**Hand-over note: visit to the regional fire brigade**

The brigade wants an electric multirotor drone that carries extinguisher canisters to upper floors and hillsides beyond the reach of ladders, drops them and flies home. With its neighbours and our dealer we expect 120 aircraft a year.

- **Load:** 50 kg, as four of their dry-powder canisters of 12.5 kg each, dropped singly. The canister is fixed: 209 mm across its fins and 382 mm tall, plus a tab on top, 20 by 5 mm and 28.5 mm high, with a 7 by 9.5 mm window.
- **Flight:** 16 minutes with the full load, at 59.2 V to suit their chargers. Pilots need about 1,850 N of total lift to climb out of gusts, and the airframe must take it.
- **Safety:** if any one motor stops, it must still land under control.
- **Launch:** no blade may reach outside a 3 m circle.
- **Transport:** it rides in a truck bay 1.2 m wide, deep and high. Two people make it ready without tools.
- **Mass:** under 150 kg fully loaded, the limit of their flight permission.
- **Landing:** three times its loaded weight on the ground, or half its weight fore and aft when it drifts. The load must clear 50 mm stones.
- **Service:** batteries are changed in gloves, without handling plugs. A bent leg is replaced at the station with hand tools.
- **Surroundings:** rain, hose spray, smoke and sun.
- **Cost:** about 15,000 euros to build, without batteries and canisters. The brigade compared us with a dearer aircraft and will not pay that much.

They accept a new aircraft type, but not new canisters or chargers. Processes and suppliers are open.

**Design reasoning**

**What has to leave the ground**

Sixteen minutes at about 300 A, or 17.8 kW, takes 17.8 × 16/60 = 4.7 kWh. Two packs of 59.2 V and 34 Ah hold only 4.0 kWh, so I take three, with 6.0 kWh. Three of 28 Ah would hold 4.97 kWh, but loaded hover draws about 300 A, and 87% of their charge would last 3 × 28 × 0.87/300 = 0.244 h, or 14.6 minutes. The 34 Ah packs have the same case and the same 9.3 kg, 27.9 kg for three.

I budget 59.5 kg for the aircraft with packs and empty canisters. My estimate for the parts in the materials below is 68 kg, so I size for 68 + 50 − 2.4, about 115 kg at take-off. That is 1,128 N, or 141 N a rotor with eight rotors.

**Eight rotors on four arms**

Four single rotors could each be 1.24 m across inside the 3 m circle, but attitude control goes when one motor stops. Eight side by side would shrink to 0.83 m or less, on axes 1.08 m out, and would need eight arms, folds and latches. That costs too much.

I put two opposed motors on each of four arms. The axes stand 825 mm from the centre and the propellers measure 980 mm, so the blades sweep 1,650 + 980 = 2,630 mm. The lower rotor works in the upper one's wash, which costs some power. The pair turn in opposite directions, so yaw comes from the difference between the two planes.

**Torque at the rotor**

I estimate 7.2 N m a rotor in hover at 105 kg, hence 7.2 × 115/105 = 7.9 N m at 115 kg. The direct-drive motor gives 8 N m continuously and 15 N m at peak. The 1,850 N of lift takes 7.9 × 1,856/1,128 = 13 N m. A gearbox would add parts and wear for torque that a 109 mm stator already supplies.

If one motor stops, its partner can give about 141 × 15/7.9 = 268 N. The opposite arm matches that, and the other four rotors carry 148 N each.

Each shaft runs in two 6902 bearings, with a collar above and a circlip below. The same motor therefore takes thrust either way up.

**Blades**

A year takes 1,920 blades in two hands, so two moulds pay where hand lay-up would not. The blades are PA6-GF30 moulded over a 7075 bush. At 1,850 N of lift the faster rotors turn at about 3,330 rpm, where a 164 g blade centred 204 mm out pulls 0.164 × 0.204 × 349² = 4.1 kN. The eye's net section is (34 − 13) × 14 − 13 × 4 = 242 mm², so the pull alone puts 17 MPa on it. At the 3,450 rpm limit that is 18 MPa. Each blade's lift bends the root as well. At full lift it is 1,856/16 = 116 N, centred about 290 mm beyond the pivot. If the eye took all of that, its section modulus of 676 mm³ would see 116 × 290/676 = 50 MPa, or 67 MPa with the pull. When the other motor on its arm has stopped, 268/2 = 134 N makes that 57 + 18 = 75 MPa. I don't trust damp nylon with such stress climb after climb. The pull also straightens the blade and so relieves the root. How much has to be worked out, and the root sized for what is left. A thicker eye would lift the bridge too, and need a longer pivot screw.

Each blade pivots on an 8 mm shoulder screw held at both ends, by the hub below and a bridge above.

**Folding into the truck bay**

Open, the aircraft is 2.15 m square, so the arms must fold. A sideways fold would put the lift's bending across its pin and latch. I fold downward, on a pin 41 mm under the tube's axis, 428 mm from the centre. Lift then presses the joint's faces together.

Each arm takes 464 N. At the fold that is 464 × 0.397 = 184 N m. The faces meet only from 12 mm above the tube's axis, so the pin sees at most 184/0.053 = 3.5 kN.

The latch carries only the arm's droop. With 5.8 kg at the rotor that is 23 N m, or 290 N at the lever's hook. The hook's pull passes through the lever's pivot, and a spring catch must be pressed before the lever lifts. Lowering an arm takes about 57 N by hand at the motor head.

**Arms and hub**

The arms are bought carbon tube, 50 by 46 mm. At the hub's outer collar the moment is 464 × 0.651 = 302 N m, and the tube sees 302,000/3,480 = 87 MPa. A socket with two collars 66 mm apart passes the moment to two 4 mm plates. The cost aim makes these routed phenolic laminate rather than carbon. They are less stiff, so the hub needs a proof load.

**Hanging and dropping canisters**

One release for all four could not drop them singly, so each has its own hook and servo. The hook's finger is an arc about its shaft, so the load passes through the shaft and does not turn it. The servo meets friction: 123 N × 0.3 × (14 + 4) mm = 0.7 N m, against 1 N m rated and 3.2 N m at stall. At 0.3 g sideways the hook bears 280 N, which makes it 1.5 N m for the moment of the drop. A round brace steadies the fins.

The first drop leaves 12.5 kg unbalanced, 160 mm off centre. That is 20 N m, and 12 N more or less on two opposite arms trims it.

**Legs under a heavy belly**

The packs and canisters are carried by two cross tubes between the legs, not by the hub. At three times the weight each foot takes 115 × 9.81 × 3/4 = 846 N. It stands 184 mm outboard of the cross tube's joint, so the leg bends with 156 N m. A 25 mm tube of 7075 with a 2 mm wall sees 202 MPa. Spring pins hold the tubes in their fittings, so a bent one can be replaced without cutting a weld.

**Making 120 a year**

- **Extrusions:** arm sockets, hinge halves, leg brackets and heat sinks are sawn from their own sections, which leaves less milling. Their outlines must therefore be constant along one axis.
- **Milling and turning:** heads, motor parts, hubs and leg fittings. Inside corners follow the cutter.
- **Sheet:** the battery box's shell is 1 mm 5052, folded, located by tabs and welded from outside. The rack is folded from 2 mm.
- **Canopy:** vacuum-formed ASA with 3 degrees of draft. An injection mould of this size would not pay at 120.
- **Injection moulds:** only for blades, arm fairings and sway braces.
- **Small housings:** sintered PA12, without tools.

Stators, magnet rings, controllers, packs, servos, avionics, bearings and fasteners are bought.

**Current, cables and the fold**

Loaded hover draws about 300 A. Two copper plates in the hub share it among eight fused pairs, which run inside the arms to controllers in the motor heads. The cables pass about 41 mm above the fold pin, so folding takes about π/2 × 41 = 64 mm of cable. Waves in the tubes hold 72 mm. Acetal liners cover the edges at the fold.

Each pack slides onto a shrouded dock behind a door with four thumb screws. Its contacts stay dead until it is switched on.

**Order of work**

Motors are built with their controllers and run on the bench. The arms are assembled with motors and propellers, then pushed into the hub before its top plate closes. The hub goes onto the finished legs, then the canopy, box and rack follow. Packs and canisters come last. A motor's mounting screws are reached through holes in its cap.

**Check against the brief**

- **50 kg, dropped singly:** each canister has its own hook. The lift is to be flown, since hover takes an estimated 7.9 of the 8 N m rated.
- **16 minutes:** not shown. At 300 A, 87% of the charge lasts 3 × 34 × 0.87/300 = 0.296 h, or 17.7 minutes. But the shafts need 8 × 7.9 N m × 262 rad/s = 16.6 kW, so motors and controllers would have to be 93% efficient. The current is still to be measured in loaded hover; above 333 A the packs must grow. The packs' denser cells cost more and must still give 250 A.
- **59.2 V:** met.
- **1,850 N of lift:** missed until the blade root is sized for pull and bending together. The lift is within peak torque; the airframe is to be proof-loaded.
- **One motor stopped:** missed for the same reason, since the partner's blades then bend most. Control is possible on paper, to be flown.
- **3 m circle:** met, 2.63 m.
- **Truck bay:** met, about 1.0 m square and under 1.08 m high with the levers up.
- **Ready without tools:** met; levers and blades are worked by hand.
- **Under 150 kg:** met, about 115 kg estimated.
- **Landing loads:** to be drop-tested. The legs' 202 MPa covers only the vertical load. Half the weight fore and aft, 141 N a foot, must first be worked out for legs, braces and pin holes.
- **Ground clearance:** met at rest, 76 mm under the canisters. What is left in a hard landing, when legs and foam give, is to be measured in the drop test.
- **Battery change:** no plug is handled; the gloved change is to be tried.
- **Leg change:** to be timed. Its five pins come out, and a sixth at the next leg's foot, since the skid must come off too.
- **Rain, spray, smoke and sun:** to be tested. The motors are open to cooling air and rely on varnished windings.
- **15,000 euros:** not costed; the parts and labour have to be added up before release. Laminate plates, shared extrusions, moulded blades and the formed canopy serve it.

The blade root is the part I trust least. Every climb at full lift takes it close to the 3,450 rpm limit. It needs a spin and fatigue test before flight.

The model that follows still has a root sized for the pull alone. I hold back its release until the root is sized for pull and bending together.

design.py (build123d, millimetres) builds the pieces and their assembly, and ends with product, the parts list, where each made piece names the folder of its shop programs. Its other words: bodies: what moves as one, the first standing still; joins: how the copies of a body hold; joints: a tree, each at 0 in the pose drawn; stops: copies that meet at the end of a range; followers: pushed along until they touch; cables: drawn only; order: each copy with the way it comes from, and how far; show: about six seconds of the product at work; limbs: a latch, tab or flap that bends as part of its piece; carries: the load of its use; yearly: how many are made in a year; spec: the ratings, loads, sizes and flows of such a product; drives: what moves each axis; tools: tool points with their payload; balances: it walks, flies, swims or balances. Part 1 of 4:

FILE: design.py
"""Firefighting drone: four folding arms, eight coaxial rotors, four canisters on servo hooks."""

import math

from build123d import *


# Layout. The nose points to -y. An arm's own x runs outward from the hub's centre.
ROTOR_R = 825
ARM_ANGLES = (-45, 45, 135, 225)
FOLD_R = 428
FOLD_ANGLE = 90
TUBE_D, TUBE_BORE = 50, 46
INNER_TUBE_FROM = 104
TUBE_GAP = 8  # from the fold's face to a tube's end
OUTER_TUBE_PAST = 30  # beyond the rotor axis
SOCKET_PIN_X, FOLD_PIN_X, HEAD_PIN_X, TUBE_PIN_L = 141, 17, -26.5, 8  # a pin clocks the tube in each clamp: from the hub's centre, the fold's face and the rotor axis
BOND = 0.1  # play of a bonded or clamped seat
RUBBER_FIT = 0.2  # a rubber bush's squeeze in its hole, a side
PLUG_GRIP = 0.04  # sprung contacts and seals are drawn this much tight on their plugs
SPLIT = 0.5  # half the gap of a split clamp
LEAD_IN = 0.5
CLEAR = {3: 3.4, 4: 4.5, 5: 5.5, 6: 6.6}  # ISO 273 medium
PITCH = {3: 0.5, 4: 0.7, 5: 0.8, 6: 1}
PILOT = {2.9: 2.3, 3.5: 2.8}  # for screws that cut their thread in nylon

# Landing gear. A leg's own z runs up along it from the hub's underside, and its x outboard.
LEG_D, LEG_WALL, BAR_WALL = 25, 2, 1.5  # walls of the legs, and of skids and cross tubes
LEG_LEAN = 20
LEG_RUN = 900  # from the hub's underside to the skid's axis
LEG_Y = 78
SKID_X, SKID_L = 455, 616
SLEEVE_D, SLEEVE_L, SLEEVE_FROM = 48, 200, 98
PLUG_HEAD, PLUG_L = 4, 14
FITTING_D, FITTING_W = 30, 31
SOCKET_L, SOCKET_BLOCK, SOCKET_FLOOR = 70, 24, 28
SOCKET_IN, SOCKET_OUT, SOCKET_W, SOCKET_CORNER = 26, 24, 32, 9
SOCKET_SCREW, SOCKET_THREAD, SOCKET_DRILL, SOCKET_PIN = 16, 14, 17, 52
FOOT_L, FOOT_H, FOOT_FLOOR, FOOT_PIN = 36, 50, 15, 35
TEE_L, TEE_FACE, TEE_REACH, TEE_FLOOR, TEE_PIN = 56, 26, 56, 21, 42
BRACKET_AT = (206, 537)  # middles of the brackets, down the leg
BRACKET_PITCH, BRACKET_RING, BRACKET_W = 80, 13, 12
BRACKET_BAR, BRACKET_BACK = 21, 27
BRACE_T, BRACE_L, BRACE_BAR = 2, 170, 9
CROSS_DOWN = 361  # the cross tubes meet the legs this far down, to pass under the box

# Centre frame, in the hub's coordinates
PLATE_T, PLATE_GAP = 4, 62
LOWER_PLATE = (172, 206, 191)  # half width, half length, distance to the arm's edge
UPPER_PLATE = (152, 200, 186)
PLATE_CORNER, HATCH = 20, 130
CLAMP_AT, CLAMP_T, CLAMP_W, CLAMP_BOLT = (108, 174), 12, 76, 31.5  # an arm socket's two collars
WEB_IN, WEB_T, WEB_R, SOCKET_SLIT = 25.5, 3, 3, 1.5  # the webs between them
STANDOFF_D, STANDOFF_THREAD, STANDOFF_DRILL = 8, 10, 13
STANDOFF_AT = ((40, 150), (138, 36))
LEAD_SLOT = (48, 42)
KEY_HOLE = 14  # lets a leg socket's screw through the upper plate
PAYLOAD_HOLE, DATA_HOLE, PAYLOAD_HOLE_D = (20, -120), (-20, 120), 10
GROMMET_BORE, GROMMET_D, GROMMET_LIP, GROMMET_NOSE = 7, 14, 2, 2
FAIRING_FROM, FAIRING_FLAT, FAIRING_ROUND, FAIRING_TO = 182, 245, 325, 345
FAIRING_W, FAIRING_H, FAIRING_CORNER, FAIRING_END = 81, 60, 5, 53.4
FAIRING_WALL, FAIRING_DRAFT = 1.6, 1

# Canopy, in the hub's coordinates
CANOPY = (179, 213, 199)  # half width, half length, distance to the arm's face
CANOPY_TOP, CANOPY_DOME = 99, 440
SHOULDER_TOP, SHOULDER_DOME = 85, 520
SHOULDER = ((76, -235), (68, -30), (200, 88))  # the crease round a sunk shoulder
SHOULDER_SLOPE, SHOULDER_CORNER = 40, 25
SCOOP_EDGE, SCOOP_SLOPE, SCOOP_W, SCOOP_L = 32, 35, 84, 140
CANOPY_DRAFT = 3
CANOPY_CORNER, CANOPY_EDGE = 22, 6
CANOPY_SHEET, CANOPY_WALL = 3, 1.9
NOTCH_PLAY = 1
ARCH_W, ARCH_TOP_W, ARCH_H = 124, 24, 13
NOSE_NOTCH_W, NOSE_NOTCH_TOP = 98, 9
LUG_L, LUG_H, LUG_BACK, LUG_SCREW = 44, 26, 157, (164, 14)
INSERT_D, INSERT_L = 5, 6

# Nose camera, in the hub's coordinates
CAMERA_Z, CAMERA_W, CAMERA_H = -6, 118, 56
CAMERA_FRONT, CAMERA_BACK, CAMERA_FLANGE = 236, 182, 215
CAMERA_SCREW = (40, 192)
EYE_D, EYE_L, EYE_PITCH = 21, 26, 29

# Fold joint, from the fold's face
HINGE_D, HINGE_IN, HINGE_OUT, HINGE_FLAT = 57, 75, 75, 28
KEEL_W, TOWER_W = 30, 26
PIN_D, PIN_Z, KNUCKLE_R = 8, -41, 9
CHIN_Z, CHIN_W = -55, 6  # the folded arm rests on the chin
PIN_HEAD_D, PIN_HEAD, PIN_TAIL, PIN_PLAY, CLIP_GROOVE, CLIP_T = 12, 2, 2.5, 0.03, 6, 0.7
TONGUE_W, FORK_GAP, HEEL, HEEL_FROM = 12, 14.2, 4, 7
FACE_FROM, FACE_RELIEF = 12, 0.5  # the fold's faces meet only above this height, far from the pin
LINER_FROM, LINER_L, LINER_BORE, LINER_PLAY, LINER_R = 1, 22, 41, 0.1, 1.8
BUSH_D, BUSH_L, BUSH_FLANGE = 10, 4.5, 15
EAR_FROM, EAR_Z, EAR_SCREWS, EAR_SCREW_Z = 42, -42, (54, 66), -35
SLIT_W, SLIT_R, SLIT_END, SLIT_Z = 2, 31.5, 54, -52
CORNER = 3.5  # inside corners that a 6 mm cutter leaves
LATCH_X, LATCH_Z, LATCH_R, LATCH_FLANK = -12, 40.5, 7, 20
CATCH_X, CATCH_Z, DOWEL_D = 16, 36, 6
TOWER_L, TOWER_TOP, TOWER_SLOT = 31, 48, 12.4
LIP_Z, LIP_BACK, FLARE_Z, FLARE = 37, 23.5, 42, 27  # the lip that the safety spring hooks under, and the lead-in above it
LEVER_W, LEVER_T, LEVER_BACK, LEVER_L, LEVER_UNDER = 12, 3, 6, 94, 41
LEVER_TAIL, LEVER_BOSS_X, LEVER_BOSS_Z, LEVER_BOSS_R = ((108, 38), (114, 38), (120, 41)), 94, 35, 4
LEVER_WEB = 6
HOOK_END, HOOK_LOW, HOOK_SLOT, HOOK_TAKE_UP, ADJUSTER_L = 26.5, 29, 7.9, 0.5, 8
LATCH_ANGLE = 75
SPRING_T, SPRING_R, SPRING_SET, SPRING_PRESS = 0.8, 3.2, 5.3, 5  # it stands off the web by SPRING_SET degrees
SPRING_NOSE, SPRING_TAB, SPRING_KNEE, SPRING_END, SPRING_LOW, SPRING_PLAY = 27.5, (37, 42), 76, 94, 30.5, 0.3
SPRING_SCREWS, SPRING_SCREW_Z, SPRING_HOLE = (82, 90), 44.5, 3.2

# Motor head, from the rotor axis on the tube's axis
HEAD_L, HEAD_W, HEAD_H, HEAD_WALL = 110, 60, 53, 2.5
BAY_REACH, BAY_UNDER, BAY_FLOOR = 94, 27, 29
HEAD_EAR, HEAD_EAR_H, HEAD_SCREW_X, HEAD_SCREW_Y = 42, 11, (-43, 0, 43), 36
GROOVE_X, GROOVE_W, GROOVE_FLOOR = 27, 6.5, 26.75
HEAD_POCKETS = ((-47, -32), (-21, 21))  # between the saddle's ribs
HEAD_WINDOW = (32, 51)  # the cables turn up through it
HEAD_CHANNEL, HEAD_BOSS, HEAD_POCKET_R = 30, 35, 5.5
LID_T, LID_SCREW, PHASE_HOLE, PHASE_LEAD = 1.5, (8, 22), 6, 4
PHASE_Z, PHASE_PITCH, PHASE_PLUG, PHASE_NOSE = 41, 9, (14, 28, 8), 7
SINK_L, SINK_H, SINK_BASE, SINK_FIN, SINK_FINS, SINK_SCREW = 32, 9, 2.5, 2, (5, 21, 29), 13
ESC_FROM, ESC_TO, ESC_W, ESC_H = -88, -38, 44, 22
CAP_D, CAP_L, CAP_NOSE_D, CAP_NOSE = 58, 8, 40, 17
CAP_APRON_W, CAP_APRON_Z, CAP_RIBS = 40, -48, (-10, 0, 10)
CAP_LUG, CAP_LUG_W, CAP_LUG_PLAY = 2, 20, 0.3  # two lugs behind the head's end wall
LAMP_D, LAMP_L, LAMP_DOME = 26, 10, 9

# Motor, from the lid's top
MOTOR_D = 120
MOTOR_PCD, MOTOR_THREAD, MOTOR_DRILL = 60, 11, 14
BASE_D, BASE_FOOT, BASE_TOP, BASE_CONE = 117, 5, 11, 6
CARRIER_D, CARRIER_STEP, CARRIER_TOP = 78, 81, 43
BASE_HUB, BASE_POCKET, BASE_RIB, BASE_FLOOR = 33, 74, 3, 5
BASE_VENTS, BASE_VENT_W, BASE_VENT = 24, 7.5, (46, 51)
BEARING_D, BEARING_W, BEARING_RACE, BEARING_STEP, BEARING_AT = 28, 7, 19.2, 25, (4, 36)  # 6902
BEARING_SEAT, JOURNAL_D = BEARING_D - 0.01, 14.975  # outer rings pressed (M6); the shaft slides in, with retaining compound
STATOR_D, STATOR_Z, STATOR_H, SLOTS, COIL_HEAD = 109, 20, 23, 36, 6
YOKE_BORE, YOKE_FROM, YOKE_TO, AIR_GAP, MAGNETS = 116, 13, 52, 0.5, 42
SHAFT_D, SHAFT_END, SHAFT_COLLAR, SHAFT_BORE = 15, 1, 18.5, 10
FLANGE_D, FLANGE_FROM, FLANGE_TO, HUB_PCD, SPIGOT_TO = 40, 49, 55, 31, 68
CIRCLIP_GROOVE, CIRCLIP_SLOT, CIRCLIP_T = 14.3, 1.1, 1  # DIN 471
BELL_TOP, BELL_EDGE, BELL_SPIGOT, BELL_BORE, BELL_BOSS = 58, 3.5, 3, 111, 44
BELL_VENTS, BELL_VENT_W, BELL_VENT_R, BELL_VENT_Z = 18, 11, 49, 54
BELL_SINK_D, BELL_SINK, BELL_ACCESS = 8, 4.5, 10

# Propeller, from the lid's top
HUB_Z, HUB_T, HUB_W, HUB_POST = 63, 14, 28, 10
PIVOT_R, PIVOT_D, PIVOT_L, PIVOT_THREAD = 44, 8, 30, 11  # ISO 7379
WASHER_T, ROOT_T, ROOT_D = 1.6, 14, 34
ROOT_RIB_W, ROOT_RIB_L, ROOT_RIB_H = 18, 64, 5  # the root's flat runs out on the blade's back as a pointed rib
ROOT_BUSH_D, ROOT_SKIN, ROOT_SLOT, ROOT_DRAFT = 13, 3.2, 3, 0.6
ROOT_COLLAR_D, ROOT_COLLAR_T, ROOT_COLLAR_R = 26, 4, 1  # the bush's collar cores the eye out to two cheeks and a rim, and keys the blade
ROOT_PAD_L, ROOT_PAD_Y = 26, (-15, -4)  # the eye's lower flat runs on under the trailing side of the neck, and deepens two ribs
ROOT_PITCH, ROOT_SLOT_Y = 7, -32
ROOT_SLOTS = (  # cored between the root's ribs, from the trailing to the leading edge: from, to; the thin trailing side stays solid beside the eye
    (29, 44), (25, 48), (21, 52), (12.5, 52), (15.5, 52), (15.5, 52), (12, 52), (17, 50), (22, 48), (26, 44), (30, 40),
)
WAVE_GAP, WAVE_SEAT = 0.7, 17  # a wave washer on each side of a blade: together they take up 0.4 either way
POST_THREAD, POST_DRILL = 10, 13
BRIDGE_T, BRIDGE_WAIST, BRIDGE_EYE = 8, 14, 22
BLADE_LAND = 1.3  # the edges' thickness
BLADE_FOLD = 90
BLADE_SWING = ((-93, 106), (-112, 104))  # of an upper and a lower blade, until it meets its hub
# The underside keeps the full wall past mid-span, so that the blade is stiff in twist
BLADE = (  # from the pivot: span, half chord, sweep, droop, twist, crown above and below the chord
    (6, 15, 0, 0, 0, 6, 6), (11, 16.5, 0, 0, 0, 6, 6), (16, 20, 0, 0.5, 0.5, 6.6, 5.4), (21, 30, -0.5, 3, 3, 9, 2.2), (27, 43, -2, 6, 5, 11.6, -2),
    (34, 49, -2, 7.5, 6, 12.8, -5.4), (45, 51, -2, 8, 6, 13, -8), (62, 53, -2, 8, 6, 12.8, -9.3), (88, 53, -2, 8, 6, 12.6, -9.4),
    (125, 51, -1.5, 7.8, 6, 12, -8.8), (175, 46, -0.5, 7, 6, 11, -7.8), (230, 40, 1, 6, 6, 9.5, -6.3), (285, 33, 1.5, 5, 6, 8, -5.1),
    (340, 27, 2, 3.8, 6, 6.4, -4.1), (395, 20, 3, 2.2, 5.5, 4.6, -3.1), (446, 13, 4, 0.5, 5, 2.6, -2),
)

# Electrics, in the hub's coordinates
BUS_AF, BUS_T, BUS_PITCH, BUS_POST_R, BUS_POST_D, BUS_RING = 84, 2, 11, 33, 8, 12
BUS_LEADS, BUS_LEAD_Y, BUS_SOLDER, BUS_PASS, BUS_GUIDE, BUS_FLOOR, PACK_LEAD = (-15, 0, 15), 12, 6, 11, 10.5, 2, 8
XT_W, XT_H, XT_L, XT_PIN, XT_PIN_L, XT_NOSE, XT_AT = 10.5, 21, 18, 4.5, 6, 10, 8  # XT90
FEED_FUSE, SMALL_FUSE_D, SMALL_FUSE_L, SMALL_FUSE_Y = (41, 8, 14), 6, 22, 12
BOARD_AF, BOARD_T, BOARD_HOLE = 116, 1.6, 3.2
ARM_PLUG_Y, NOSE_PLUGS, PAYLOAD_PLUG_X, DATA_PLUGS = 10, (-7, -16, 2), 14, (-18, -9, 9)
RADIO_PLUG, TOP_PLUG_Y, CONTROL_PLUG_Y = (27, 24), 45, 16
REGULATOR_X, REGULATOR, REGULATOR_SCREW = 104, (26, 56, 54), 18
DAMPER_AT, DAMPER_D, DAMPER_H, DAMPER_END, DAMPER_WALL = 56, 15, 20, 5.5, 1.2
TRAY_W, TRAY_T, TRAY_CORNER, TRAY_SLOT_Y = 132, 3, 10, 48
CONTROLLER, RECEIVER, RADIO = (90, 60, 22), (62, 62, 20), (46, 72, 20)
RECEIVER_Y, RADIO_X, UNIT_SCREW, UNIT_THREAD = 150, 105, 22, 9
SWITCH_Y, SWITCH_D, SWITCH_L, SWITCH_PINS = 188, 10, 16, 5

# Battery box and rack, from the floor under the hub's centre
BOX_W, BOX_L, BOX_H, BOX_T, BOX_R = 312, 370, 248, 1, 1
BOX_FLANGE, DOOR_T, DOOR_HOLE, DOOR_SCREW_X, DOOR_SCREW = 18, 2, 5.5, 110, 11
DIVIDER_RIM, DIVIDER_TABS, TAB_L, TAB_PLAY = 24, (-150, -50, 50, 150), 20, 0.15
RISER_AT = (62, -174)  # the payload cable's way down
PACK_W, PACK_L, PACK_PITCH, PACK_FOOT, PACK_NOSE, PACK_GRIP = 94, 326, 103.6, 8, 21, 18
PACK_PLAY, PACK_RUNNER, PACK_CHANNEL = 3, 2.5, 72  # room above a pack; its side runners leave 1.8 a side
PACK_BUTTON_D, PACK_BUTTON_Z = 14, 196
DOCK, DOCK_Y, DOCK_NOSE, DOCK_GAP, DOCK_SCREW = (56, 40, 28), 110, (44, 22, 18), 2, (20, 13)
DOCK_KERB, DOCK_KERB_Y, DOCK_POLE = (52, 24, 5), -6, 14
PLUS_KEY, MINUS_KEY, SHROUD_WALL, SHROUD_L = (8, 17), (10, 15), 1.2, 14  # pin and shroud: neither plug enters the other's socket
PACK_PLUG_D, PACK_PLUG_H, PACK_PLUG_TAIL, PACK_PIN_L = 20, 16, 24, 11
PAD_W, PAD_H, PAD_T, PAD_Z, PACK_BUFFER = 60, 30, 6, 30, 17.5  # each pack's buffer squeezes its pad to 4.5
GIMBAL_TIP, GIMBAL_TIP_W, GIMBAL_KNEE, GIMBAL_W, GIMBAL_BACK, GIMBAL_T = -353, 68, -280, 84, -62, 4
GIMBAL_SCREWS = ((30, -76), (30, -170))
SADDLE_X, SADDLE_H, SADDLE_W, SADDLE_T, SADDLE_BOLT = 142, 18, 64, 12, 26
SADDLE_SCREW, SADDLE_SINK_D, SADDLE_SINK = 17, 8, 6
RACK_W, RACK_L, RACK_T, RACK_R, RACK_RIM, RACK_RELIEF, RACK_WINDOW_R = 366, 390, 2, 2, 13, 2, 15
RACK_WINDOWS = ((-60, 60, -150, -52), (-60, 60, 52, 150), (-160, -50, -40, 40), (50, 160, -40, 40))
ADAPTER = (56, 70, 22)

# Release, from the rack's underside over a canister
STATION = (116, 110)
HOUSING_W, HOUSING_L, HOUSING_H, HOUSING_SCREW = 28, 52, 52, (9, 19)
SPINE_W, GUIDE_W = 11, 14
HOOK_Z, HOOK_T, HOOK_HUB, HOOK_IN, HOOK_OUT = -16, 4, 7.5, 14, 21
HOOK_ARM, HOOK_TIP, HOOK_ANGLE = -55, 25, 70
AXLE_D, AXLE_FLAT, AXLE_HEAD_D, AXLE_HEAD, AXLE_TIP = 8, 3, 11, 5, 15.5
AXLE_GAP, AXLE_BORE = 0.6, 8.2  # from the shaft's head to the housing; the housing's drilled bore
SERVO_GRIP, SPLINE_PILOT, SPLINE_TOOTH = 3.3, 5.5, 0.24
EYE_W, EYE_T, EYE_TOP, EYE_WINDOW, EYE_PLAY = 20, 5, -24, (7, 9.5), 0.5

# Sway brace, from the rack's underside over a canister
SWAY_D, SWAY_FOOT_D = 106, 116
SWAY_WALL, SWAY_DRAFT, SWAY_BORE, SWAY_NOTCH = 2.2, 3, 82, (-8, 43, -28)  # the servo stands in the notch
SWAY_SCREW_R, SWAY_SCREW_ANGLES, SWAY_BOSS_D, SWAY_BOSS_L = 45, (-80, 0, 80), 7, 12

# Standard-size servo
HOBBY_SERVO_CL = 40.4  # case length
HOBBY_SERVO_W = 20  # case width
HOBBY_SERVO_EARS = 54.5  # length over the ears
HOBBY_SERVO_ET = 2.5  # ear thickness
HOBBY_SERVO_HX = 49.5  # pitch of the ear holes along the case
HOBBY_SERVO_HY = 10  # pitch of the ear holes across the case; 0 if one hole an ear
HOBBY_SERVO_HOLE = 4.4  # ear hole
HOBBY_SERVO_UP = 10  # case top above the ears' underside
HOBBY_SERVO_DOWN = 26.7  # case bottom below the ears' underside
HOBBY_SERVO_AX = 10.1  # output's axis from the nearer end of the case
HOBBY_SERVO_BOSS = 13  # collar round the output, diameter
HOBBY_SERVO_BH = 1.6  # collar's height
HOBBY_SERVO_GEAR = 10  # second round cover beside the collar, diameter
HOBBY_SERVO_SPLINE = 5.9  # output spline's outer diameter
HOBBY_SERVO_TEETH = 25  # spline teeth
HOBBY_SERVO_SH = 3.8  # spline's height above the collar
HOBBY_SERVO_SCREW = 3  # horn screw's thread
HOBBY_SERVO_WIRE = 1.3  # width of one wire in the flat lead

# Spring pin to ISO 8752
SPRING_PIN_D = 4  # nominal diameter: that of the drilled hole
SPRING_PIN_L = 30  # length
SPRING_PIN_WALL = 0.8  # wall thickness
SPRING_PIN_CHAMFER = 0.75  # length of the tapered ends
SPRING_PIN_SLOT = 0.48  # slot width, fitted

# Canister, from the floor
CAN_D, CAN_BOTTOM, CAN_SHOULDER, CAN_FOOT_R, CAN_TOP_R, CAN_WALL = 200, 76, 342, 42, 62, 2.5
NECK_D, TAIL_D, TAIL_FROM, TAIL_GRIP = 48, 53, 372, 20
FIN_R, FIN_T, FIN_TIP, FIN_ROOT, FIN_BEAD = 104, 3, 36, 96, 7

# Sizes that follow from those above
LEAN_SIN, LEAN_COS = math.sin(math.radians(LEG_LEAN)), math.cos(math.radians(LEG_LEAN))
SKID_Z = SLEEVE_D / 2
LEG_TOP_X, LEG_TOP_Z = SKID_X - LEG_RUN * LEAN_SIN, SKID_Z + LEG_RUN * LEAN_COS
DECK = PLATE_GAP / 2
ARM_Z = LEG_TOP_Z + PLATE_T + DECK
CROSS_X, CROSS_Z = LEG_TOP_X + CROSS_DOWN * LEAN_SIN, LEG_TOP_Z - CROSS_DOWN * LEAN_COS
CROSS_HALF = CROSS_X - TEE_FLOOR
BOX_Z, RACK_Z = CROSS_Z + SADDLE_H, CROSS_Z - SADDLE_H
RELEASE_Z = RACK_Z - RACK_T
TAIL_TOP = RELEASE_Z - HOUSING_H - LEAD_IN
MOTOR_Z = HEAD_H + LID_T
BLADE_Z = HUB_Z + HUB_T + WASHER_T + ROOT_T / 2
BRIDGE_Z = HUB_Z + HUB_T + 2 * WASHER_T + ROOT_T + WAVE_GAP
PIVOT_SEAT = BRIDGE_Z + BRIDGE_T - PIVOT_L
FORK_FLOOR = KNUCKLE_R / math.cos(math.radians(HEEL)) + HEEL_FROM * math.tan(math.radians(HEEL))
BUS_SPACER = BUS_PITCH - BUS_T
BOARD_Z = BUS_PITCH / 2 + BUS_T / 2 + BUS_SPACER
TRAY_Z = DECK + PLATE_T + DAMPER_H
SPLINE_TOP = HOBBY_SERVO_UP + HOBBY_SERVO_BH + HOBBY_SERVO_SH
SERVO_X = -HOUSING_W / 2 - AXLE_GAP - AXLE_HEAD + SERVO_GRIP - SPLINE_TOP
SERVO_SCREWS = [(HOBBY_SERVO_AX - HOBBY_SERVO_CL / 2 + s * HOBBY_SERVO_HX / 2, s * HOBBY_SERVO_HY / 2) for s in (1, -1)]
PACK_Y = -BOX_L / 2 + BOX_T + PACK_NOSE + PACK_L / 2
BAY_H = BOX_H - 2 * BOX_T

UP, DOWN = (Align.CENTER, Align.CENTER, Align.MIN), (Align.CENTER, Align.CENTER, Align.MAX)
X, Y, Z = Vector(1, 0, 0), Vector(0, 1, 0), Vector(0, 0, 1)
CUT = Mode.SUBTRACT


def polar(r, angle):
    return r * math.cos(math.radians(angle)), r * math.sin(math.radians(angle))


def ring_of(r, count, first=0):
    return [polar(r, first + 360 * k / count) for k in range(count)]


def fourfold(x, y):
    return [(x, -y), (x, y), (-x, y), (-x, -y)]


def turned(x, y, angle):
    c, s = polar(1, angle)
    return x * c - y * s, x * s + y * c


def outline(*corners):
    """A face in XY through corners (x, y), or (x, y, radius) where they are rounded."""
    points, ends = [Vector(c[0], c[1]) for c in corners], []
    for k, (p, corner) in enumerate(zip(points, corners)):
        if len(corner) < 3 or not corner[2]:
            ends.append((p, None, p))
            continue
        a, b = (points[k - 1] - p).normalized(), (points[(k + 1) % len(points)] - p).normalized()
        half = math.acos(a.dot(b)) / 2
        run = corner[2] / math.tan(half)
        ends.append((p + a * run, p + (a + b).normalized() * (corner[2] / math.sin(half) - corner[2]), p + b * run))
    edges = []
    for (start, middle, end), following in zip(ends, ends[1:] + ends[:1]):
        if middle is not None:
            edges.append(Edge.make_three_point_arc(start, middle, end))
        if (following[0] - end).length > 1e-6:
            edges.append(Edge.make_line(end, following[0]))
    face = Face(Wire(edges))
    return face if face.normal_at().Z > 0 else -face


def oblong(x0, x1, y0, y1, r=0):
    return outline((x0, y0, r), (x1, y0, r), (x1, y1, r), (x0, y1, r))


def octagon(half_x, half_y, diagonal, r=0):
    far = diagonal * math.sqrt(2)
    quarter = [(half_x, far - half_x), (far - half_y, half_y)]
    half = quarter + [(-x, y) for x, y in quarter[::-1]]
    return outline(*[(x, y, r) for x, y in half + [(-x, -y) for x, y in half]])


def rod(at, way, d, length, mode=Mode.ADD):
    add(Solid.make_cylinder(d / 2, length, Plane(origin=at, z_dir=way)), mode=mode)


def bore(at, way, d, depth, lead=0):
    """A hole from at along way, with a lead-in at its mouth."""
    rod(at, way, d, depth, CUT)
    if lead:
        add(Solid.make_cone(d / 2 + lead, d / 2, lead, Plane(origin=at, z_dir=way)), mode=CUT)


def holes(points, d, z0, z1):
    add([Solid.make_cylinder(d / 2, z1 - z0, Plane((x, y, z0))) for x, y in points], mode=CUT)


def blind_thread(at, way, d, thread, drilled):
    bore(at, way, d, thread)
    bore(at, way, d - PITCH[d], drilled)


def slab(face, z0, z1, mode=Mode.ADD):
    extrude(Pos(0, 0, z0) * face, amount=z1 - z0, dir=Z, mode=mode)


def across(face, y0, y1, mode=Mode.ADD):
    """Extrudes a side view, drawn as (x, z), from y0 to y1."""
    extrude(Pos(0, y0, 0) * (Plane.XZ * face), amount=y1 - y0, dir=Y, mode=mode)


def along(face, x0, x1, mode=Mode.ADD):
    """Extrudes an end view, drawn as (y, z), from x0 to x1."""
    extrude(Pos(x0, 0, 0) * (Plane.YZ * face), amount=x1 - x0, dir=X, mode=mode)


def spun(*corners, mode=Mode.ADD):
    """Revolves a half section, drawn as (radius, z), about z."""
    revolve(Plane.XZ * outline(*corners), Axis.Z, mode=mode)


def folded(path, t, r):
    """The section of a sheet of thickness t that is bent at the corners of its middle line, to an inside radius r."""
    points, sides = [Vector(*p) for p in path], []
    ways = [(b - a).normalized() for a, b in zip(points, points[1:])]
    for side in (1, -1):
        row = []
        for k, p in enumerate(points):
            a, b = ways[max(k - 1, 0)], ways[min(k, len(ways) - 1)]
            out = (Z.cross(a) + Z.cross(b)) / (1 + a.dot(b)) * side * t / 2
            turn = a.cross(b).Z * side
            row.append(((p + out).X, (p + out).Y, 0 if abs(turn) < 1e-9 else r if turn > 0 else r + t))
        sides += row[::side]
    return outline(*sides)


# ---------------------------------------------------------------- centre frame

CLAMP_BOLTS = [turned(x, y, a) for a in ARM_ANGLES for x in CLAMP_AT for y in (-CLAMP_BOLT, CLAMP_BOLT)]
STANDOFFS = [p for at in STANDOFF_AT for p in fourfold(*at)]
SOCKET_SCREWS = [p for s in (-1, 1) for p in fourfold(LEG_TOP_X + s * SOCKET_SCREW, LEG_Y)]
BUS_POSTS = ring_of(BUS_POST_R, 4)
CAMERA_SCREWS = [(s * CAMERA_SCREW[0], -CAMERA_SCREW[1]) for s in (-1, 1)]
AVIONICS_SCREWS = fourfold(UNIT_SCREW, RECEIVER_Y) + [(RADIO_X, s * UNIT_SCREW) for s in (-1, 1)]
CONTROLLER_SCREWS = [(s * UNIT_SCREW, 0) for s in (-1, 1)]


def make_lower_plate():
    with BuildPart() as plate:
        slab(octagon(*LOWER_PLATE, PLATE_CORNER), 0, PLATE_T)
        slab(oblong(-LEAD_SLOT[0] / 2, LEAD_SLOT[0] / 2, -LEAD_SLOT[1] / 2, LEAD_SLOT[1] / 2, 6), 0, PLATE_T, CUT)
        holes(CLAMP_BOLTS, CLEAR[5], 0, PLATE_T)
        holes(STANDOFFS + fourfold(*LUG_SCREW) + fourfold(REGULATOR_X, REGULATOR_SCREW), CLEAR[4], 0, PLATE_T)
        holes(SOCKET_SCREWS, CLEAR[6], 0, PLATE_T)
        holes(BUS_POSTS + CAMERA_SCREWS, CLEAR[3], 0, PLATE_T)
        holes([PAYLOAD_HOLE, DATA_HOLE], PAYLOAD_HOLE_D, 0, PLATE_T)
        holes([(0, SWITCH_Y)], SWITCH_D + 0.2, 0, PLATE_T)
    return plate.part


def make_upper_plate():
    with BuildPart() as plate:
        slab(octagon(*UPPER_PLATE, PLATE_CORNER), 0, PLATE_T)
        slab(octagon(*[HATCH / 2] * 3, PLATE_CORNER), 0, PLATE_T, CUT)
        holes(CLAMP_BOLTS, CLEAR[5], 0, PLATE_T)
        holes(STANDOFFS + fourfold(DAMPER_AT, DAMPER_AT) + AVIONICS_SCREWS, CLEAR[4], 0, PLATE_T)
        holes(SOCKET_SCREWS[:4], KEY_HOLE, 0, PLATE_T)
    return plate.part


def socket_section():
    """The arm socket's extruded plan: two collars, joined by two webs."""
    near, far, web = CLAMP_AT[0] + CLAMP_T / 2, CLAMP_AT[1] - CLAMP_T / 2, WEB_IN + WEB_T
    with BuildSketch() as section:
        add(oblong(near - CLAMP_T, far + CLAMP_T, -CLAMP_W / 2, CLAMP_W / 2, 1))
        for y0, y1 in ((-CLAMP_W, -web), (-WEB_IN, WEB_IN), (web, CLAMP_W)):
            add(oblong(near, far, y0, y1, WEB_R), mode=CUT)
    return section.sketch.face()


def make_arm_socket():
    """Hands the arm's moment to the plates as a push and a pull. The bolts on the slit side clamp the tube."""
    back, mouth = CLAMP_AT[0] - CLAMP_T / 2, CLAMP_AT[1] + CLAMP_T / 2
    with BuildPart() as socket:
        slab(socket_section(), -DECK, DECK)
        bore((mouth, 0, 0), -X, TUBE_D + BOND, mouth - INNER_TUBE_FROM, LEAD_IN)
        bore((back, 0, 0), X, TUBE_BORE, CLAMP_T)
        slab(oblong(back, mouth, 0, CLAMP_W), -SOCKET_SLIT / 2, SOCKET_SLIT / 2, CUT)
        holes([(x, y) for x in CLAMP_AT for y in (-CLAMP_BOLT, CLAMP_BOLT)], CLEAR[5], -DECK, DECK)
        bore((SOCKET_PIN_X, 0, 0), -Y, SPRING_PIN_D, CLAMP_W)
    return socket.part


def make_saddle():
    with BuildPart() as saddle:
        along(oblong(-SADDLE_W / 2, SADDLE_W / 2, SPLIT, SADDLE_H), -SADDLE_T / 2, SADDLE_T / 2)
        bore((-SADDLE_T / 2, 0, 0), X, LEG_D, SADDLE_T)
        holes([(0, -SADDLE_BOLT), (0, SADDLE_BOLT)], CLEAR[5], 0, SADDLE_H)
        holes([(0, SADDLE_SCREW)], CLEAR[4], 0, SADDLE_H)
        holes([(0, SADDLE_SCREW)], SADDLE_SINK_D, SADDLE_H - SADDLE_SINK, SADDLE_H)
        holes([(0, -SADDLE_SCREW)], 4, 0, SADDLE_H)
    return saddle.part


def make_standoff():
    with BuildPart() as post:
        Cylinder(STANDOFF_D / 2, PLATE_GAP, align=UP)
        chamfer(post.edges().filter_by(GeomType.CIRCLE), LEAD_IN)
        blind_thread((0, 0, 0), Z, 4, STANDOFF_THREAD, STANDOFF_DRILL)
        blind_thread((0, 0, PLATE_GAP), -Z, 4, STANDOFF_THREAD, STANDOFF_DRILL)
    return post.part


def fairing_section(x, wall):
    """A rounded oblong at the hub that eases into the tube's circle."""
    t = min(max((x - FAIRING_FLAT) / (FAIRING_ROUND - FAIRING_FLAT), 0), 1)
    t, lean = t * t * (3 - 2 * t), math.tan(math.radians(FAIRING_DRAFT))
    root, tip = (FAIRING_W / 2, FAIRING_H / 2, FAIRING_CORNER), (FAIRING_END / 2, FAIRING_END / 2, FAIRING_END / 2 - 0.2)
    w, h, r = ((a - (x - FAIRING_FROM) * lean) * (1 - t) + (b + (FAIRING_TO - x) * lean) * t - wall for a, b in zip(root, tip))
    return Pos(x, 0, 0) * (Plane.YZ * oblong(-w, w, -h, h, r))


def fairing_body(wall):
    with BuildPart() as body:
        loft([fairing_section(x, wall) for x in (FAIRING_FROM, FAIRING_FLAT)])
        loft([fairing_section(FAIRING_FLAT + (FAIRING_ROUND - FAIRING_FLAT) * k / 8, wall) for k in range(9)])
        loft([fairing_section(x, wall) for x in (FAIRING_ROUND, FAIRING_TO)])
    return body.part


def make_fairing():
    with BuildPart() as fairing:
        add(fairing_body(0))
        add(fairing_body(FAIRING_WALL), mode=CUT)
    return fairing.part


# ---------------------------------------------------------------- canopy and nose


def dome(top, radius, wall):
    return Pos(0, 0, top - radius) * Rot(90, 0, 0) * Rot(0, 0, -90) * Solid.make_sphere(radius - wall)


def trough(corners, z0, slope, wall):
    """A pit whose sides pass through the corners at z0, and rise at slope from the upright."""
    points, rims = [Vector(*c) for c in corners], []
    ways = [(b - a).normalized().cross(Z) for a, b in zip(points, points[1:] + points[:1])]
    for z in (z0 - 30, z0 + 30):
        out = (z - z0) * math.tan(math.radians(slope)) + wall / math.cos(math.radians(slope))
        rims.append(Wire.make_polygon([p + (a + b) / (1 + a.dot(b)) * out + Z * z for p, a, b in zip(points, ways[-1:] + ways[:-1], ways)]))
    return Solid.make_loft(rims, ruled=True)


def creases(solid, above):
    """The sharp edges of a solid above a height."""
    sides = {}
    for face in solid.faces():
        for edge in face.edges():
            sides.setdefault(edge, []).append(face.normal_at(edge @ 0.5))
    return ShapeList(edge for edge, (a, *b) in sides.items() if b and (edge @ 0.5).Z > above and a.get_angle(b[0]) > 2)


def shoulder_pit(wall):
    floor = SHOULDER_TOP - 16
    pit = trough([*SHOULDER[::-1], (260, -260)], floor, SHOULDER_SLOPE, wall)
    pit = pit.fillet(SHOULDER_CORNER + wall, [pit.edges().sort_by_distance((*SHOULDER[1], floor))[0]])
    pit = (pit - dome(SHOULDER_TOP, SHOULDER_DOME, wall)).solid()
    return pit.fillet(CANOPY_EDGE + wall, [creases(pit, 0).sort_by_distance((*SHOULDER[1], floor))[0]])


def scoop_pit(wall):
    """Falls toward an arm."""
    half = SCOOP_W / 2 + wall * math.tan(math.radians(45 - SHOULDER_SLOPE / 2))
    flare, r = half + 30 * math.tan(math.radians(SHOULDER_SLOPE)), CANOPY_EDGE + wall
    section = Plane.YZ.offset(30) * outline((-half, -wall, r), (half, -wall, r), (flare, 30 - wall), (-flare, 30 - wall))
    return Pos(CANOPY[2], 0, SCOOP_EDGE) * Rot(0, SCOOP_SLOPE, 0) * Solid.extrude(section, X * -SCOOP_L)


def canopy_body(wall, bottom=-DECK):
    """The canopy as a solid: its outside, or with wall the room inside it."""
    lean = math.tan(math.radians(CANOPY_DRAFT))
    rims = [Pos(0, 0, z) * octagon(*[v - wall - (z + DECK) * lean for v in CANOPY], CANOPY_CORNER - wall - (z + DECK) * lean) for z in (bottom, CANOPY_TOP + 5)]
    skirt = Solid.make_loft([rim.outer_wire() for rim in rims], ruled=True)
    with BuildPart() as body:
        add(skirt)
        add(dome(CANOPY_TOP, CANOPY_DOME, wall), mode=Mode.INTERSECT)
        add([shoulder_pit(wall), shoulder_pit(wall).mirror(Plane.YZ)], mode=CUT)
        add([Rot(0, 0, a) * scoop_pit(wall) for a in ARM_ANGLES], mode=CUT)
        fillet([edge for edge in creases(body.part, 0) if skirt.shell().distance_to(edge @ 0.5) > 1], CANOPY_EDGE - wall)
        fillet(creases(body.part, 0), CANOPY_EDGE - wall)
    return body.part


def make_canopy():
    with BuildPart() as canopy:
        add(canopy_body(0))
        add(canopy_body(CANOPY_WALL, -DECK - 5), mode=CUT)
        half = FAIRING_W / 2 + NOTCH_PLAY
        for angle in ARM_ANGLES:
            slab(Rot(0, 0, angle) * oblong(CANOPY[2] - 20, CANOPY[2] + 10, -half, half), -DECK, FAIRING_H / 2 + NOTCH_PLAY, CUT)
        slab(oblong(-NOSE_NOTCH_W / 2, NOSE_NOTCH_W / 2, -CANOPY[1] - 10, 20 - CANOPY[1]), -DECK, NOSE_NOTCH_TOP, CUT)
        along(outline((-ARCH_W / 2, -DECK), (ARCH_W / 2, -DECK), (ARCH_TOP_W / 2, ARCH_H - DECK), (-ARCH_TOP_W / 2, ARCH_H - DECK)), -CANOPY[0] - 5, CANOPY[0] + 5, CUT)
    return canopy.part


def make_canopy_lug():
    wall, lean = CANOPY[0] - CANOPY_WALL - BOND, math.tan(math.radians(CANOPY_DRAFT))
    top = LUG_H + ARCH_H
    with BuildPart() as lug:
        across(outline((LUG_BACK, 0), (LOWER_PLATE[0] - 1, 0), (wall - ARCH_H * lean, ARCH_H), (wall - top * lean, top), (wall - 6, top), (LUG_BACK, ARCH_H)), -LUG_L / 2, LUG_L / 2)
        holes([(LUG_SCREW[0], s * LUG_SCREW[1]) for s in (-1, 1)], INSERT_D, 0, INSERT_L + 2)
    return lug.part


def make_camera_housing():
    low, high = -DECK - CAMERA_Z, NOSE_NOTCH_TOP - NOTCH_PLAY - CAMERA_Z
    half, face = NOSE_NOTCH_W / 2 - NOTCH_PLAY, CAMERA_FRONT - CAMERA_FLANGE
    eyes = [(k * EYE_PITCH, -CAMERA_FRONT, 0) for k in (-1, 0, 1)]
    with BuildPart() as housing:
        for depth, shrink in ((0, 0), (face / 3, 1), (2 * face / 3, 6), (face, 18)):
            with BuildSketch(Plane.XZ.offset(CAMERA_FLANGE + depth)):
                SlotOverall(CAMERA_W - shrink, CAMERA_H - shrink)
        loft()
        across(oblong(-half, half, low, high, 3), -CAMERA_FLANGE, -CAMERA_BACK)
        across(oblong(-half + 15, half - 15, low + 3, high - 3, 3), -CAMERA_FRONT + EYE_L + 2, -CAMERA_BACK, CUT)
        for eye in eyes:
            bore(eye, Y, EYE_D + 2 * BOND, EYE_L, 1.5)
            bore(eye, Y, 12, CAMERA_FRONT - CAMERA_BACK)
        holes(CAMERA_SCREWS, PILOT[2.9], low, low + 11)
    return housing.part


def make_camera():
    with BuildPart() as eye:
        spun((0, 0), (EYE_D / 2, 0), (EYE_D / 2, EYE_L - 1, 1), (EYE_D / 2 - 3, EYE_L - 1), (EYE_D / 2 - 3, EYE_L - 3), (4, EYE_L - 1.5, 8), (0, EYE_L - 1.5))
    return eye.part


def make_spot_lamp():
    with BuildPart() as eye:
        spun((0, 0), (EYE_D / 2, 0), (EYE_D / 2, EYE_L - 1, 1), (EYE_D / 2 - 2, EYE_L - 1), (3, EYE_L - 4), (0, EYE_L - 2))
    return eye.part


# ---------------------------------------------------------------- arms and fold joints


def tube(d, inside, z0, z1):
    with BuildPart() as length:
        rod((0, 0, z0), Z, d, z1 - z0)
        bore((0, 0, z0), Z, inside, z1 - z0)
    return length.part


def arm_tube(start, end, pins):
    """pins: the place along the arm, and the way out through the wall, of each pin hole."""
    with BuildPart() as length:
        add(tube(TUBE_D, TUBE_BORE, start, end))
        for z, side in pins:
            bore((0, 0, z), side, SPRING_PIN_D, TUBE_D)
    return length.part


def make_inner_tube():
    return arm_tube(INNER_TUBE_FROM, FOLD_R - TUBE_GAP, [(SOCKET_PIN_X, -Y), (FOLD_R - FOLD_PIN_X, Y)])


def make_outer_tube():
    return arm_tube(FOLD_R + TUBE_GAP, ROTOR_R + OUTER_TUBE_PAST, [(FOLD_R + FOLD_PIN_X, Y), (ROTOR_R + HEAD_PIN_X, X), (ROTOR_R + HEAD_PIN_X, -X)])


def make_fold_liner():
    """Keeps the cables off the edges of hinge and tube. The tube's pin holds it."""
    r, outer = LINER_BORE / 2, TUBE_BORE / 2 - LINER_PLAY
    with BuildPart() as liner:
        spun((r, 0, LINER_R), (outer, 0), (outer, LINER_L), (r, LINER_L, LINER_R))
        bore((0, 0, FOLD_PIN_X - LINER_FROM), X, SPRING_PIN_D, TUBE_D)
    return liner.part


def hinge_section():
    """The extruded profile from which both halves of the fold joint are cut, as (y, z)."""
    with BuildSketch() as section:
        Circle(HINGE_D / 2)
        add(oblong(-KEEL_W / 2, KEEL_W / 2, CHIN_Z - 1, 0))
        add(oblong(-TOWER_W / 2, TOWER_W / 2, 0, TOWER_TOP + 1))
        slot = [(TOWER_SLOT / 2, HINGE_FLAT), (TOWER_SLOT / 2, FLARE_Z), (TOWER_SLOT / 2 + 8 * math.tan(math.radians(FLARE)), FLARE_Z + 8)]
        add(outline(*slot, *[(-y, z) for y, z in slot[::-1]]), mode=CUT)
        Circle(TUBE_BORE / 2, mode=CUT)
    return section.sketch.face()


def hinge_side(out):
    """The side view of the inner (out = -1) or outer (out = 1) half, as (x, z)."""
    length = HINGE_OUT if out > 0 else HINGE_IN
    ear = [(out * (EAR_FROM - 2), -HINGE_FLAT, CORNER), (out * (EAR_FROM + 3), EAR_Z, 3), (out * length, EAR_Z, 3), (out * length, HINGE_FLAT)]
    if out < 0:
        top, nose = LATCH_Z + LATCH_R, LATCH_X - LATCH_R * math.tan(math.radians(45 - LATCH_FLANK / 2))
        tower = [(nose - (top - HINGE_FLAT) * math.tan(math.radians(LATCH_FLANK)), HINGE_FLAT, CORNER), (nose, top, LATCH_R), (0, top), (0, FACE_FROM), (-FACE_RELIEF, FACE_FROM - 4)]
        chin = Vector(2 - FORK_FLOOR, CHIN_Z - PIN_Z)
        touch = polar(KNUCKLE_R, math.degrees(math.atan2(chin.Y, chin.X) + math.acos(KNUCKLE_R / chin.length)))
        knuckle = [(-FACE_RELIEF, PIN_Z), (touch[0], PIN_Z + touch[1]), (chin.X, CHIN_Z, 3), (-FORK_FLOOR - CHIN_W, CHIN_Z, 3), (-FORK_FLOOR - 2 * CHIN_W, -HINGE_FLAT, CORNER)]
    else:
        tower = [(LIP_BACK, HINGE_FLAT, CORNER), (LIP_BACK, LIP_Z, CORNER), (TOWER_L, LIP_Z), (TOWER_L, TOWER_TOP, 3), (0, TOWER_TOP)]
        touch, heel = polar(KNUCKLE_R, -90 - HEEL), PIN_Z - CHIN_Z + 3
        knuckle = [(0, PIN_Z), (touch[0], PIN_Z + touch[1]), (HEEL_FROM, PIN_Z - FORK_FLOOR), (heel, PIN_Z - FORK_FLOOR, 3), (heel + CHIN_W, -HINGE_FLAT, CORNER)]
    with BuildSketch() as side:
        add(outline(*knuckle, *ear, *tower))
        with Locations((0, PIN_Z)):
            Circle(KNUCKLE_R)
        fillet(side.vertices().sort_by_distance((0, PIN_Z + KNUCKLE_R, 0))[0], CORNER)
    return side.sketch.face()


def hinge_features(out):
    """What both halves share: the tube's seat, its pin, its slit and its clamp screws."""
    length = HINGE_OUT if out > 0 else HINGE_IN
    bore((out * length, 0, 0), X * -out, TUBE_D + BOND, length - TUBE_GAP, LEAD_IN)
    bore((out * FOLD_PIN_X, 0, 0), Y, SPRING_PIN_D, HINGE_D)
    far = out * (length + 2 * SLIT_R)
    across(oblong(*sorted((out * (SLIT_END - SLIT_R), far)), SLIT_Z - SLIT_R, SLIT_Z + SLIT_R, SLIT_R), -SLIT_W / 2, SLIT_W / 2, CUT)
    for x in EAR_SCREWS:
        bore((out * x, 0, EAR_SCREW_Z), -Y, 5, KEEL_W / 2)
        bore((out * x, 0, EAR_SCREW_Z), Y, CLEAR[5], KEEL_W / 2)


def make_inner_hinge():
    with BuildPart() as half:
        along(hinge_section(), -HINGE_IN, KNUCKLE_R)
        across(hinge_side(-1), -HINGE_D, HINGE_D, Mode.INTERSECT)
        hinge_features(-1)
        along(oblong(-FORK_GAP / 2, FORK_GAP / 2, 2 * PIN_Z, -HINGE_FLAT, 3.2), -FORK_FLOOR, KNUCKLE_R, CUT)
        bore((0, KEEL_W / 2, PIN_Z), -Y, PIN_D, KEEL_W, LEAD_IN)
        bore((LATCH_X, TOWER_W / 2, LATCH_Z), -Y, DOWEL_D - 0.02, TOWER_W, LEAD_IN)
    return half.part


def make_outer_hinge():
    with BuildPart() as half:
        along(hinge_section(), -KNUCKLE_R, HINGE_OUT)
        across(hinge_side(1), -HINGE_D, HINGE_D, Mode.INTERSECT)
        hinge_features(1)
        for y0, y1 in ((-KEEL_W, -TONGUE_W / 2), (TONGUE_W / 2, KEEL_W)):
            across(oblong(-2 * KNUCKLE_R, EAR_FROM - 10, 2 * PIN_Z, -HINGE_FLAT), y0, y1, CUT)
        bore((0, TONGUE_W / 2, PIN_Z), -Y, BUSH_D, TONGUE_W)
        bore((CATCH_X, TOWER_W / 2, CATCH_Z), -Y, DOWEL_D - 0.02, TOWER_W, LEAD_IN)
    return half.part


def make_hinge_pin():
    r, groove = (PIN_D - PIN_PLAY) / 2, -KEEL_W - 0.1
    end = groove - CLIP_T - 0.05 - PIN_TAIL
    with BuildPart() as pin:
        spun((0, PIN_HEAD), (PIN_HEAD_D / 2 - LEAD_IN, PIN_HEAD), (PIN_HEAD_D / 2, PIN_HEAD - LEAD_IN), (PIN_HEAD_D / 2, 0), (r, 0), (r, groove), (CLIP_GROOVE / 2, groove),
             (CLIP_GROOVE / 2, end + PIN_TAIL), (r, end + PIN_TAIL), (r, end + LEAD_IN), (r - LEAD_IN, end), (0, end))
    return pin.part


def lever_plate():
    """The lever's top plate with its finger tail, as (x, z)."""
    z = TOWER_TOP + LEVER_T / 2
    return folded([(LATCH_X - LEVER_BACK, z), (LEVER_L + 2, z), *[(x, h + LEVER_T / 2) for x, h in LEVER_TAIL]], LEVER_T, CORNER)


CATCH_TILT = math.degrees(math.atan2(CATCH_Z - LATCH_Z, CATCH_X - LATCH_X))


def on_latch_line(beyond):
    """The point that lies so far beyond the catch dowel's axis, on the line from the lever's pivot."""
    x, z = polar(beyond, CATCH_TILT)
    return Vector(CATCH_X + x, 0, CATCH_Z + z)


LATCH_LINE = on_latch_line(1) - on_latch_line(0)

def lever_web():
    """The web from the hook to the boss under the lever's tip, as (x, z)."""
    knee = Vector(LEVER_L + 2, TOWER_TOP + LEVER_T / 2)
    slope = (Vector(LEVER_TAIL[0]) - Vector(LEVER_L + 2, TOWER_TOP)).normalized()
    notch, end = (knee + slope * run + slope.cross(Z) * LEVER_T / 2 for run in (9, 14))
    boss = [(LEVER_BOSS_X + s * LEVER_BOSS_R, LEVER_BOSS_Z, LEVER_BOSS_R) for s in (-1, 1)]
    return outline((HOOK_END - 1, HOOK_LOW + 2), (HOOK_END, HOOK_LOW + 2), (HOOK_END, LEVER_UNDER, CORNER), (LEVER_BOSS_X - 2 * LEVER_BOSS_R, LEVER_UNDER, CORNER), *boss,
                   (notch.X, notch.Y, CORNER), (end.X, end.Y), (knee.X, knee.Y), (HOOK_END - 1, knee.Y))


def make_latch_lever():
    r, flank = LATCH_R - LEAD_IN, DOWEL_D / 2 + HOOK_TAKE_UP
    with BuildPart() as lever:
        across(outline((LATCH_X - LEVER_BACK, TOWER_TOP), (LATCH_X - LEVER_BACK, LATCH_Z - r, r - 1), (3, LATCH_Z - r, CORNER), (7, HOOK_LOW, 2), (HOOK_END, HOOK_LOW, 2),
                       (HOOK_END, TOWER_TOP, CORNER), (HOOK_END + 2 * CORNER, TOWER_TOP), (HOOK_END + 2 * CORNER, TOWER_TOP + 1), (LATCH_X, TOWER_TOP + 1)), -LEVER_W / 2, LEVER_W / 2)
        across(lever_web(), -LEVER_WEB / 2, LEVER_WEB / 2)
        across(lever_plate(), -TOWER_W / 2, TOWER_W / 2)
        # The adjuster's tip is the hook's flank, square to the line from pivot to catch: the lever shuts at dead centre, and the screw takes up 0.5 either way.
        across(Pos(CATCH_X, CATCH_Z) * Rot(0, 0, CATCH_TILT) * oblong(flank - HOOK_SLOT, flank, -20, HOOK_SLOT / 2 + 2.5, CORNER), -LEVER_W / 2, LEVER_W / 2, CUT)
        bore(on_latch_line(0), LATCH_LINE, 5, 2 * ADJUSTER_L)
        bore((LATCH_X, LEVER_W / 2, LATCH_Z), -Y, DOWEL_D + 0.03, LEVER_W)
        for x in SPRING_SCREWS:
            bore((x, LEVER_WEB / 2, SPRING_SCREW_Z), -Y, 3, LEVER_WEB)
    return lever.part


def spring_side():
    """The safety spring from the side, as (x, z): a leaf, a thumb tab, and a square nose under the tower's lip."""
    top, nose, neck = TOWER_TOP - SPRING_PLAY, LIP_Z - SPRING_PLAY, TOWER_L + 1.5
    return outline((SPRING_END, LEVER_UNDER, 1), (SPRING_END, top, 1), (neck, top, 1), (neck, nose, 0.5), (SPRING_NOSE, nose), (SPRING_NOSE, SPRING_LOW, 1),
                   (SPRING_TAB[0], SPRING_LOW, 2), (SPRING_TAB[1], LEVER_UNDER, 4))


def make_safety_spring():
    """Lies along the lever's web and springs out sideways. The lever lifts only while a thumb presses it flat; it clicks in by itself."""
    y, free = (LEVER_WEB + SPRING_T) / 2, polar(SPRING_KNEE - HOOK_END, 180 - SPRING_SET)
    with BuildPart() as spring:
        slab(folded([(SPRING_END + 1, y), (SPRING_KNEE, y), (SPRING_KNEE + free[0], y + free[1])], SPRING_T, SPRING_R), HINGE_FLAT, TOWER_TOP)
        across(spring_side(), 0, TOWER_W, Mode.INTERSECT)
        for x in SPRING_SCREWS:
            bore((x, 0, SPRING_SCREW_Z), Y, SPRING_HOLE, TOWER_W)
    return spring.part


# ---------------------------------------------------------------- motor heads

MOTOR_SCREWS = ring_of(MOTOR_PCD / 2, 4, 45)
HUB_SCREWS = ring_of(HUB_PCD / 2, 4, 45)
BELL_SCREWS = ring_of(HUB_PCD / 2, 2)
LID_SCREWS = [(s * LID_SCREW[0], s * LID_SCREW[1]) for s in (-1, 1)]
SINK_X = SINK_L / 2 - BAY_REACH
SINK_SCREWS = [(SINK_X, s * SINK_SCREW) for s in (-1, 1)]
PHASE_AT = [polar(BASE_VENT[0] + 1, k * 360 / BASE_VENTS) for k in (-1, 0, 1)]


def head_grooves(reach):
    return [oblong(x - GROOVE_W / 2, x + GROOVE_W / 2, *sorted((s * GROOVE_FLOOR, s * reach)), GROOVE_W / 2) for x in (-GROOVE_X, GROOVE_X) for s in (-1, 1)]


def make_head_half():
    half, inside, r = HEAD_W / 2, HEAD_W / 2 - HEAD_WALL, HEAD_POCKET_R
    bay = [(HEAD_WALL - BAY_REACH, inside, r), (-HEAD_BOSS, inside, r), (-HEAD_BOSS, HEAD_CHANNEL / 2, r), (-HEAD_BOSS + 21, HEAD_CHANNEL / 2, 3), (-HEAD_BOSS + 21, inside, r),
           (HEAD_BOSS - 21, inside, r), (HEAD_BOSS - 21, HEAD_CHANNEL / 2, 3), (HEAD_WINDOW[0], HEAD_CHANNEL / 2, 3), (HEAD_WINDOW[0], inside, r), (HEAD_WINDOW[1], inside, r)]
    with BuildPart() as head:
        slab(oblong(-BAY_REACH, HEAD_L / 2, -half, half, 3), BAY_UNDER, HEAD_H)
        slab(outline((-HEAD_L / 2, -half), (HEAD_L / 2, -half, 3), (HEAD_L / 2, half, 3), (-HEAD_L / 2, half)), SPLIT, BAY_UNDER)
        slab(oblong(-HEAD_L / 2, HEAD_L / 2, -HEAD_EAR, HEAD_EAR, 5), SPLIT, HEAD_EAR_H)
        for groove in head_grooves(2 * HEAD_EAR):
            slab(groove, 0, HEAD_H, CUT)
        bore((-HEAD_L / 2, 0, 0), X, TUBE_D, HEAD_L)
        for x0, x1 in HEAD_POCKETS:
            slab(oblong(x0, x1, -inside, inside, r), 0, BAY_UNDER, CUT)
        slab(oblong(*HEAD_WINDOW, -inside, inside, r), 0, HEAD_H, CUT)
        slab(outline(*[(x, -y, c) for x, y, c in bay], *bay[::-1]), BAY_FLOOR, HEAD_H, CUT)
        holes([(x, HEAD_SCREW_Y) for x in HEAD_SCREW_X], CLEAR[5], 0, HEAD_EAR_H)
        holes([(x, -HEAD_SCREW_Y) for x in HEAD_SCREW_X], 5, 0, HEAD_EAR_H)
        holes([(HEAD_PIN_X, 0)], SPRING_PIN_D, 0, BAY_FLOOR)
        for x, y in MOTOR_SCREWS:
            blind_thread((x, y, HEAD_H), -Z, 5, MOTOR_THREAD, MOTOR_DRILL)
    return head.part


def make_controller_lid():
    with BuildPart() as lid:
        slab(oblong(-BAY_REACH, HEAD_L / 2, -HEAD_W / 2, HEAD_W / 2, 3), 0, LID_T)
        holes(PHASE_AT, PHASE_HOLE, 0, LID_T)
        holes(MOTOR_SCREWS, CLEAR[5], 0, LID_T)
        holes(SINK_SCREWS + LID_SCREWS, CLEAR[4], 0, LID_T)
    return lid.part


def sink_section():
    """The heat sink's extruded profile, as (y, z)."""
    fins = sorted(s * y for y in SINK_FINS for s in (-1, 1))
    comb = [c for y in fins for c in ((y - SINK_FIN / 2, SINK_BASE, 0.5), (y - SINK_FIN / 2, SINK_H, 0.5), (y + SINK_FIN / 2, SINK_H, 0.5), (y + SINK_FIN / 2, SINK_BASE, 0.5))]
    return outline((fins[0] - SINK_FIN / 2, 0), *comb[1:-1], (fins[-1] + SINK_FIN / 2, 0))


def make_heat_sink():
    with BuildPart() as sink:
        along(sink_section(), -BAY_REACH, SINK_L - BAY_REACH)
        holes(SINK_SCREWS, CLEAR[4], 0, SINK_H)
    return sink.part


def keyed_section(w, h):
    """A plug's outline with two corners cut off, so that it enters one way only."""
    a, b, cut = w / 2, h / 2, h / 3
    return outline((-a, cut - b), (cut - a, -b), (a - cut, -b), (a, cut - b), (a, b), (-a, b))


def phase_nose(tight=0):
    return keyed_section(PHASE_PLUG[1] - 2 - tight, PHASE_PLUG[2] - 2 - tight)


def make_motor_controller():
    with BuildPart() as unit:
        slab(oblong(ESC_FROM, ESC_TO, -ESC_W / 2, ESC_W / 2, 3), -ESC_H / 2, 0)  # heat spreader and power stage
        slab(oblong(ESC_TO - 14, ESC_TO, -HEAD_CHANNEL / 2 - 2, HEAD_CHANNEL / 2 + 2, 2), -ESC_H, -ESC_H / 2)  # phase socket, with the supply and signal leads potted in below it
        along(Pos(0, PHASE_Z - HEAD_H) * phase_nose(PLUG_GRIP), ESC_TO - PHASE_NOSE - LEAD_IN, ESC_TO, CUT)
        for y in (-15, -5, 5, 15):  # capacitors
            rod((ESC_FROM + 3, y, -ESC_H / 2 - 4.5), X, 9.5, 28)
        holes(SINK_SCREWS, 4, -UNIT_THREAD, 0)
    return unit.part


def make_phase_plug():
    length, w, h = PHASE_PLUG
    with BuildPart() as plug:
        along(keyed_section(w, h), 0, length)
        along(phase_nose(), -PHASE_NOSE, 0)
    return plug.part
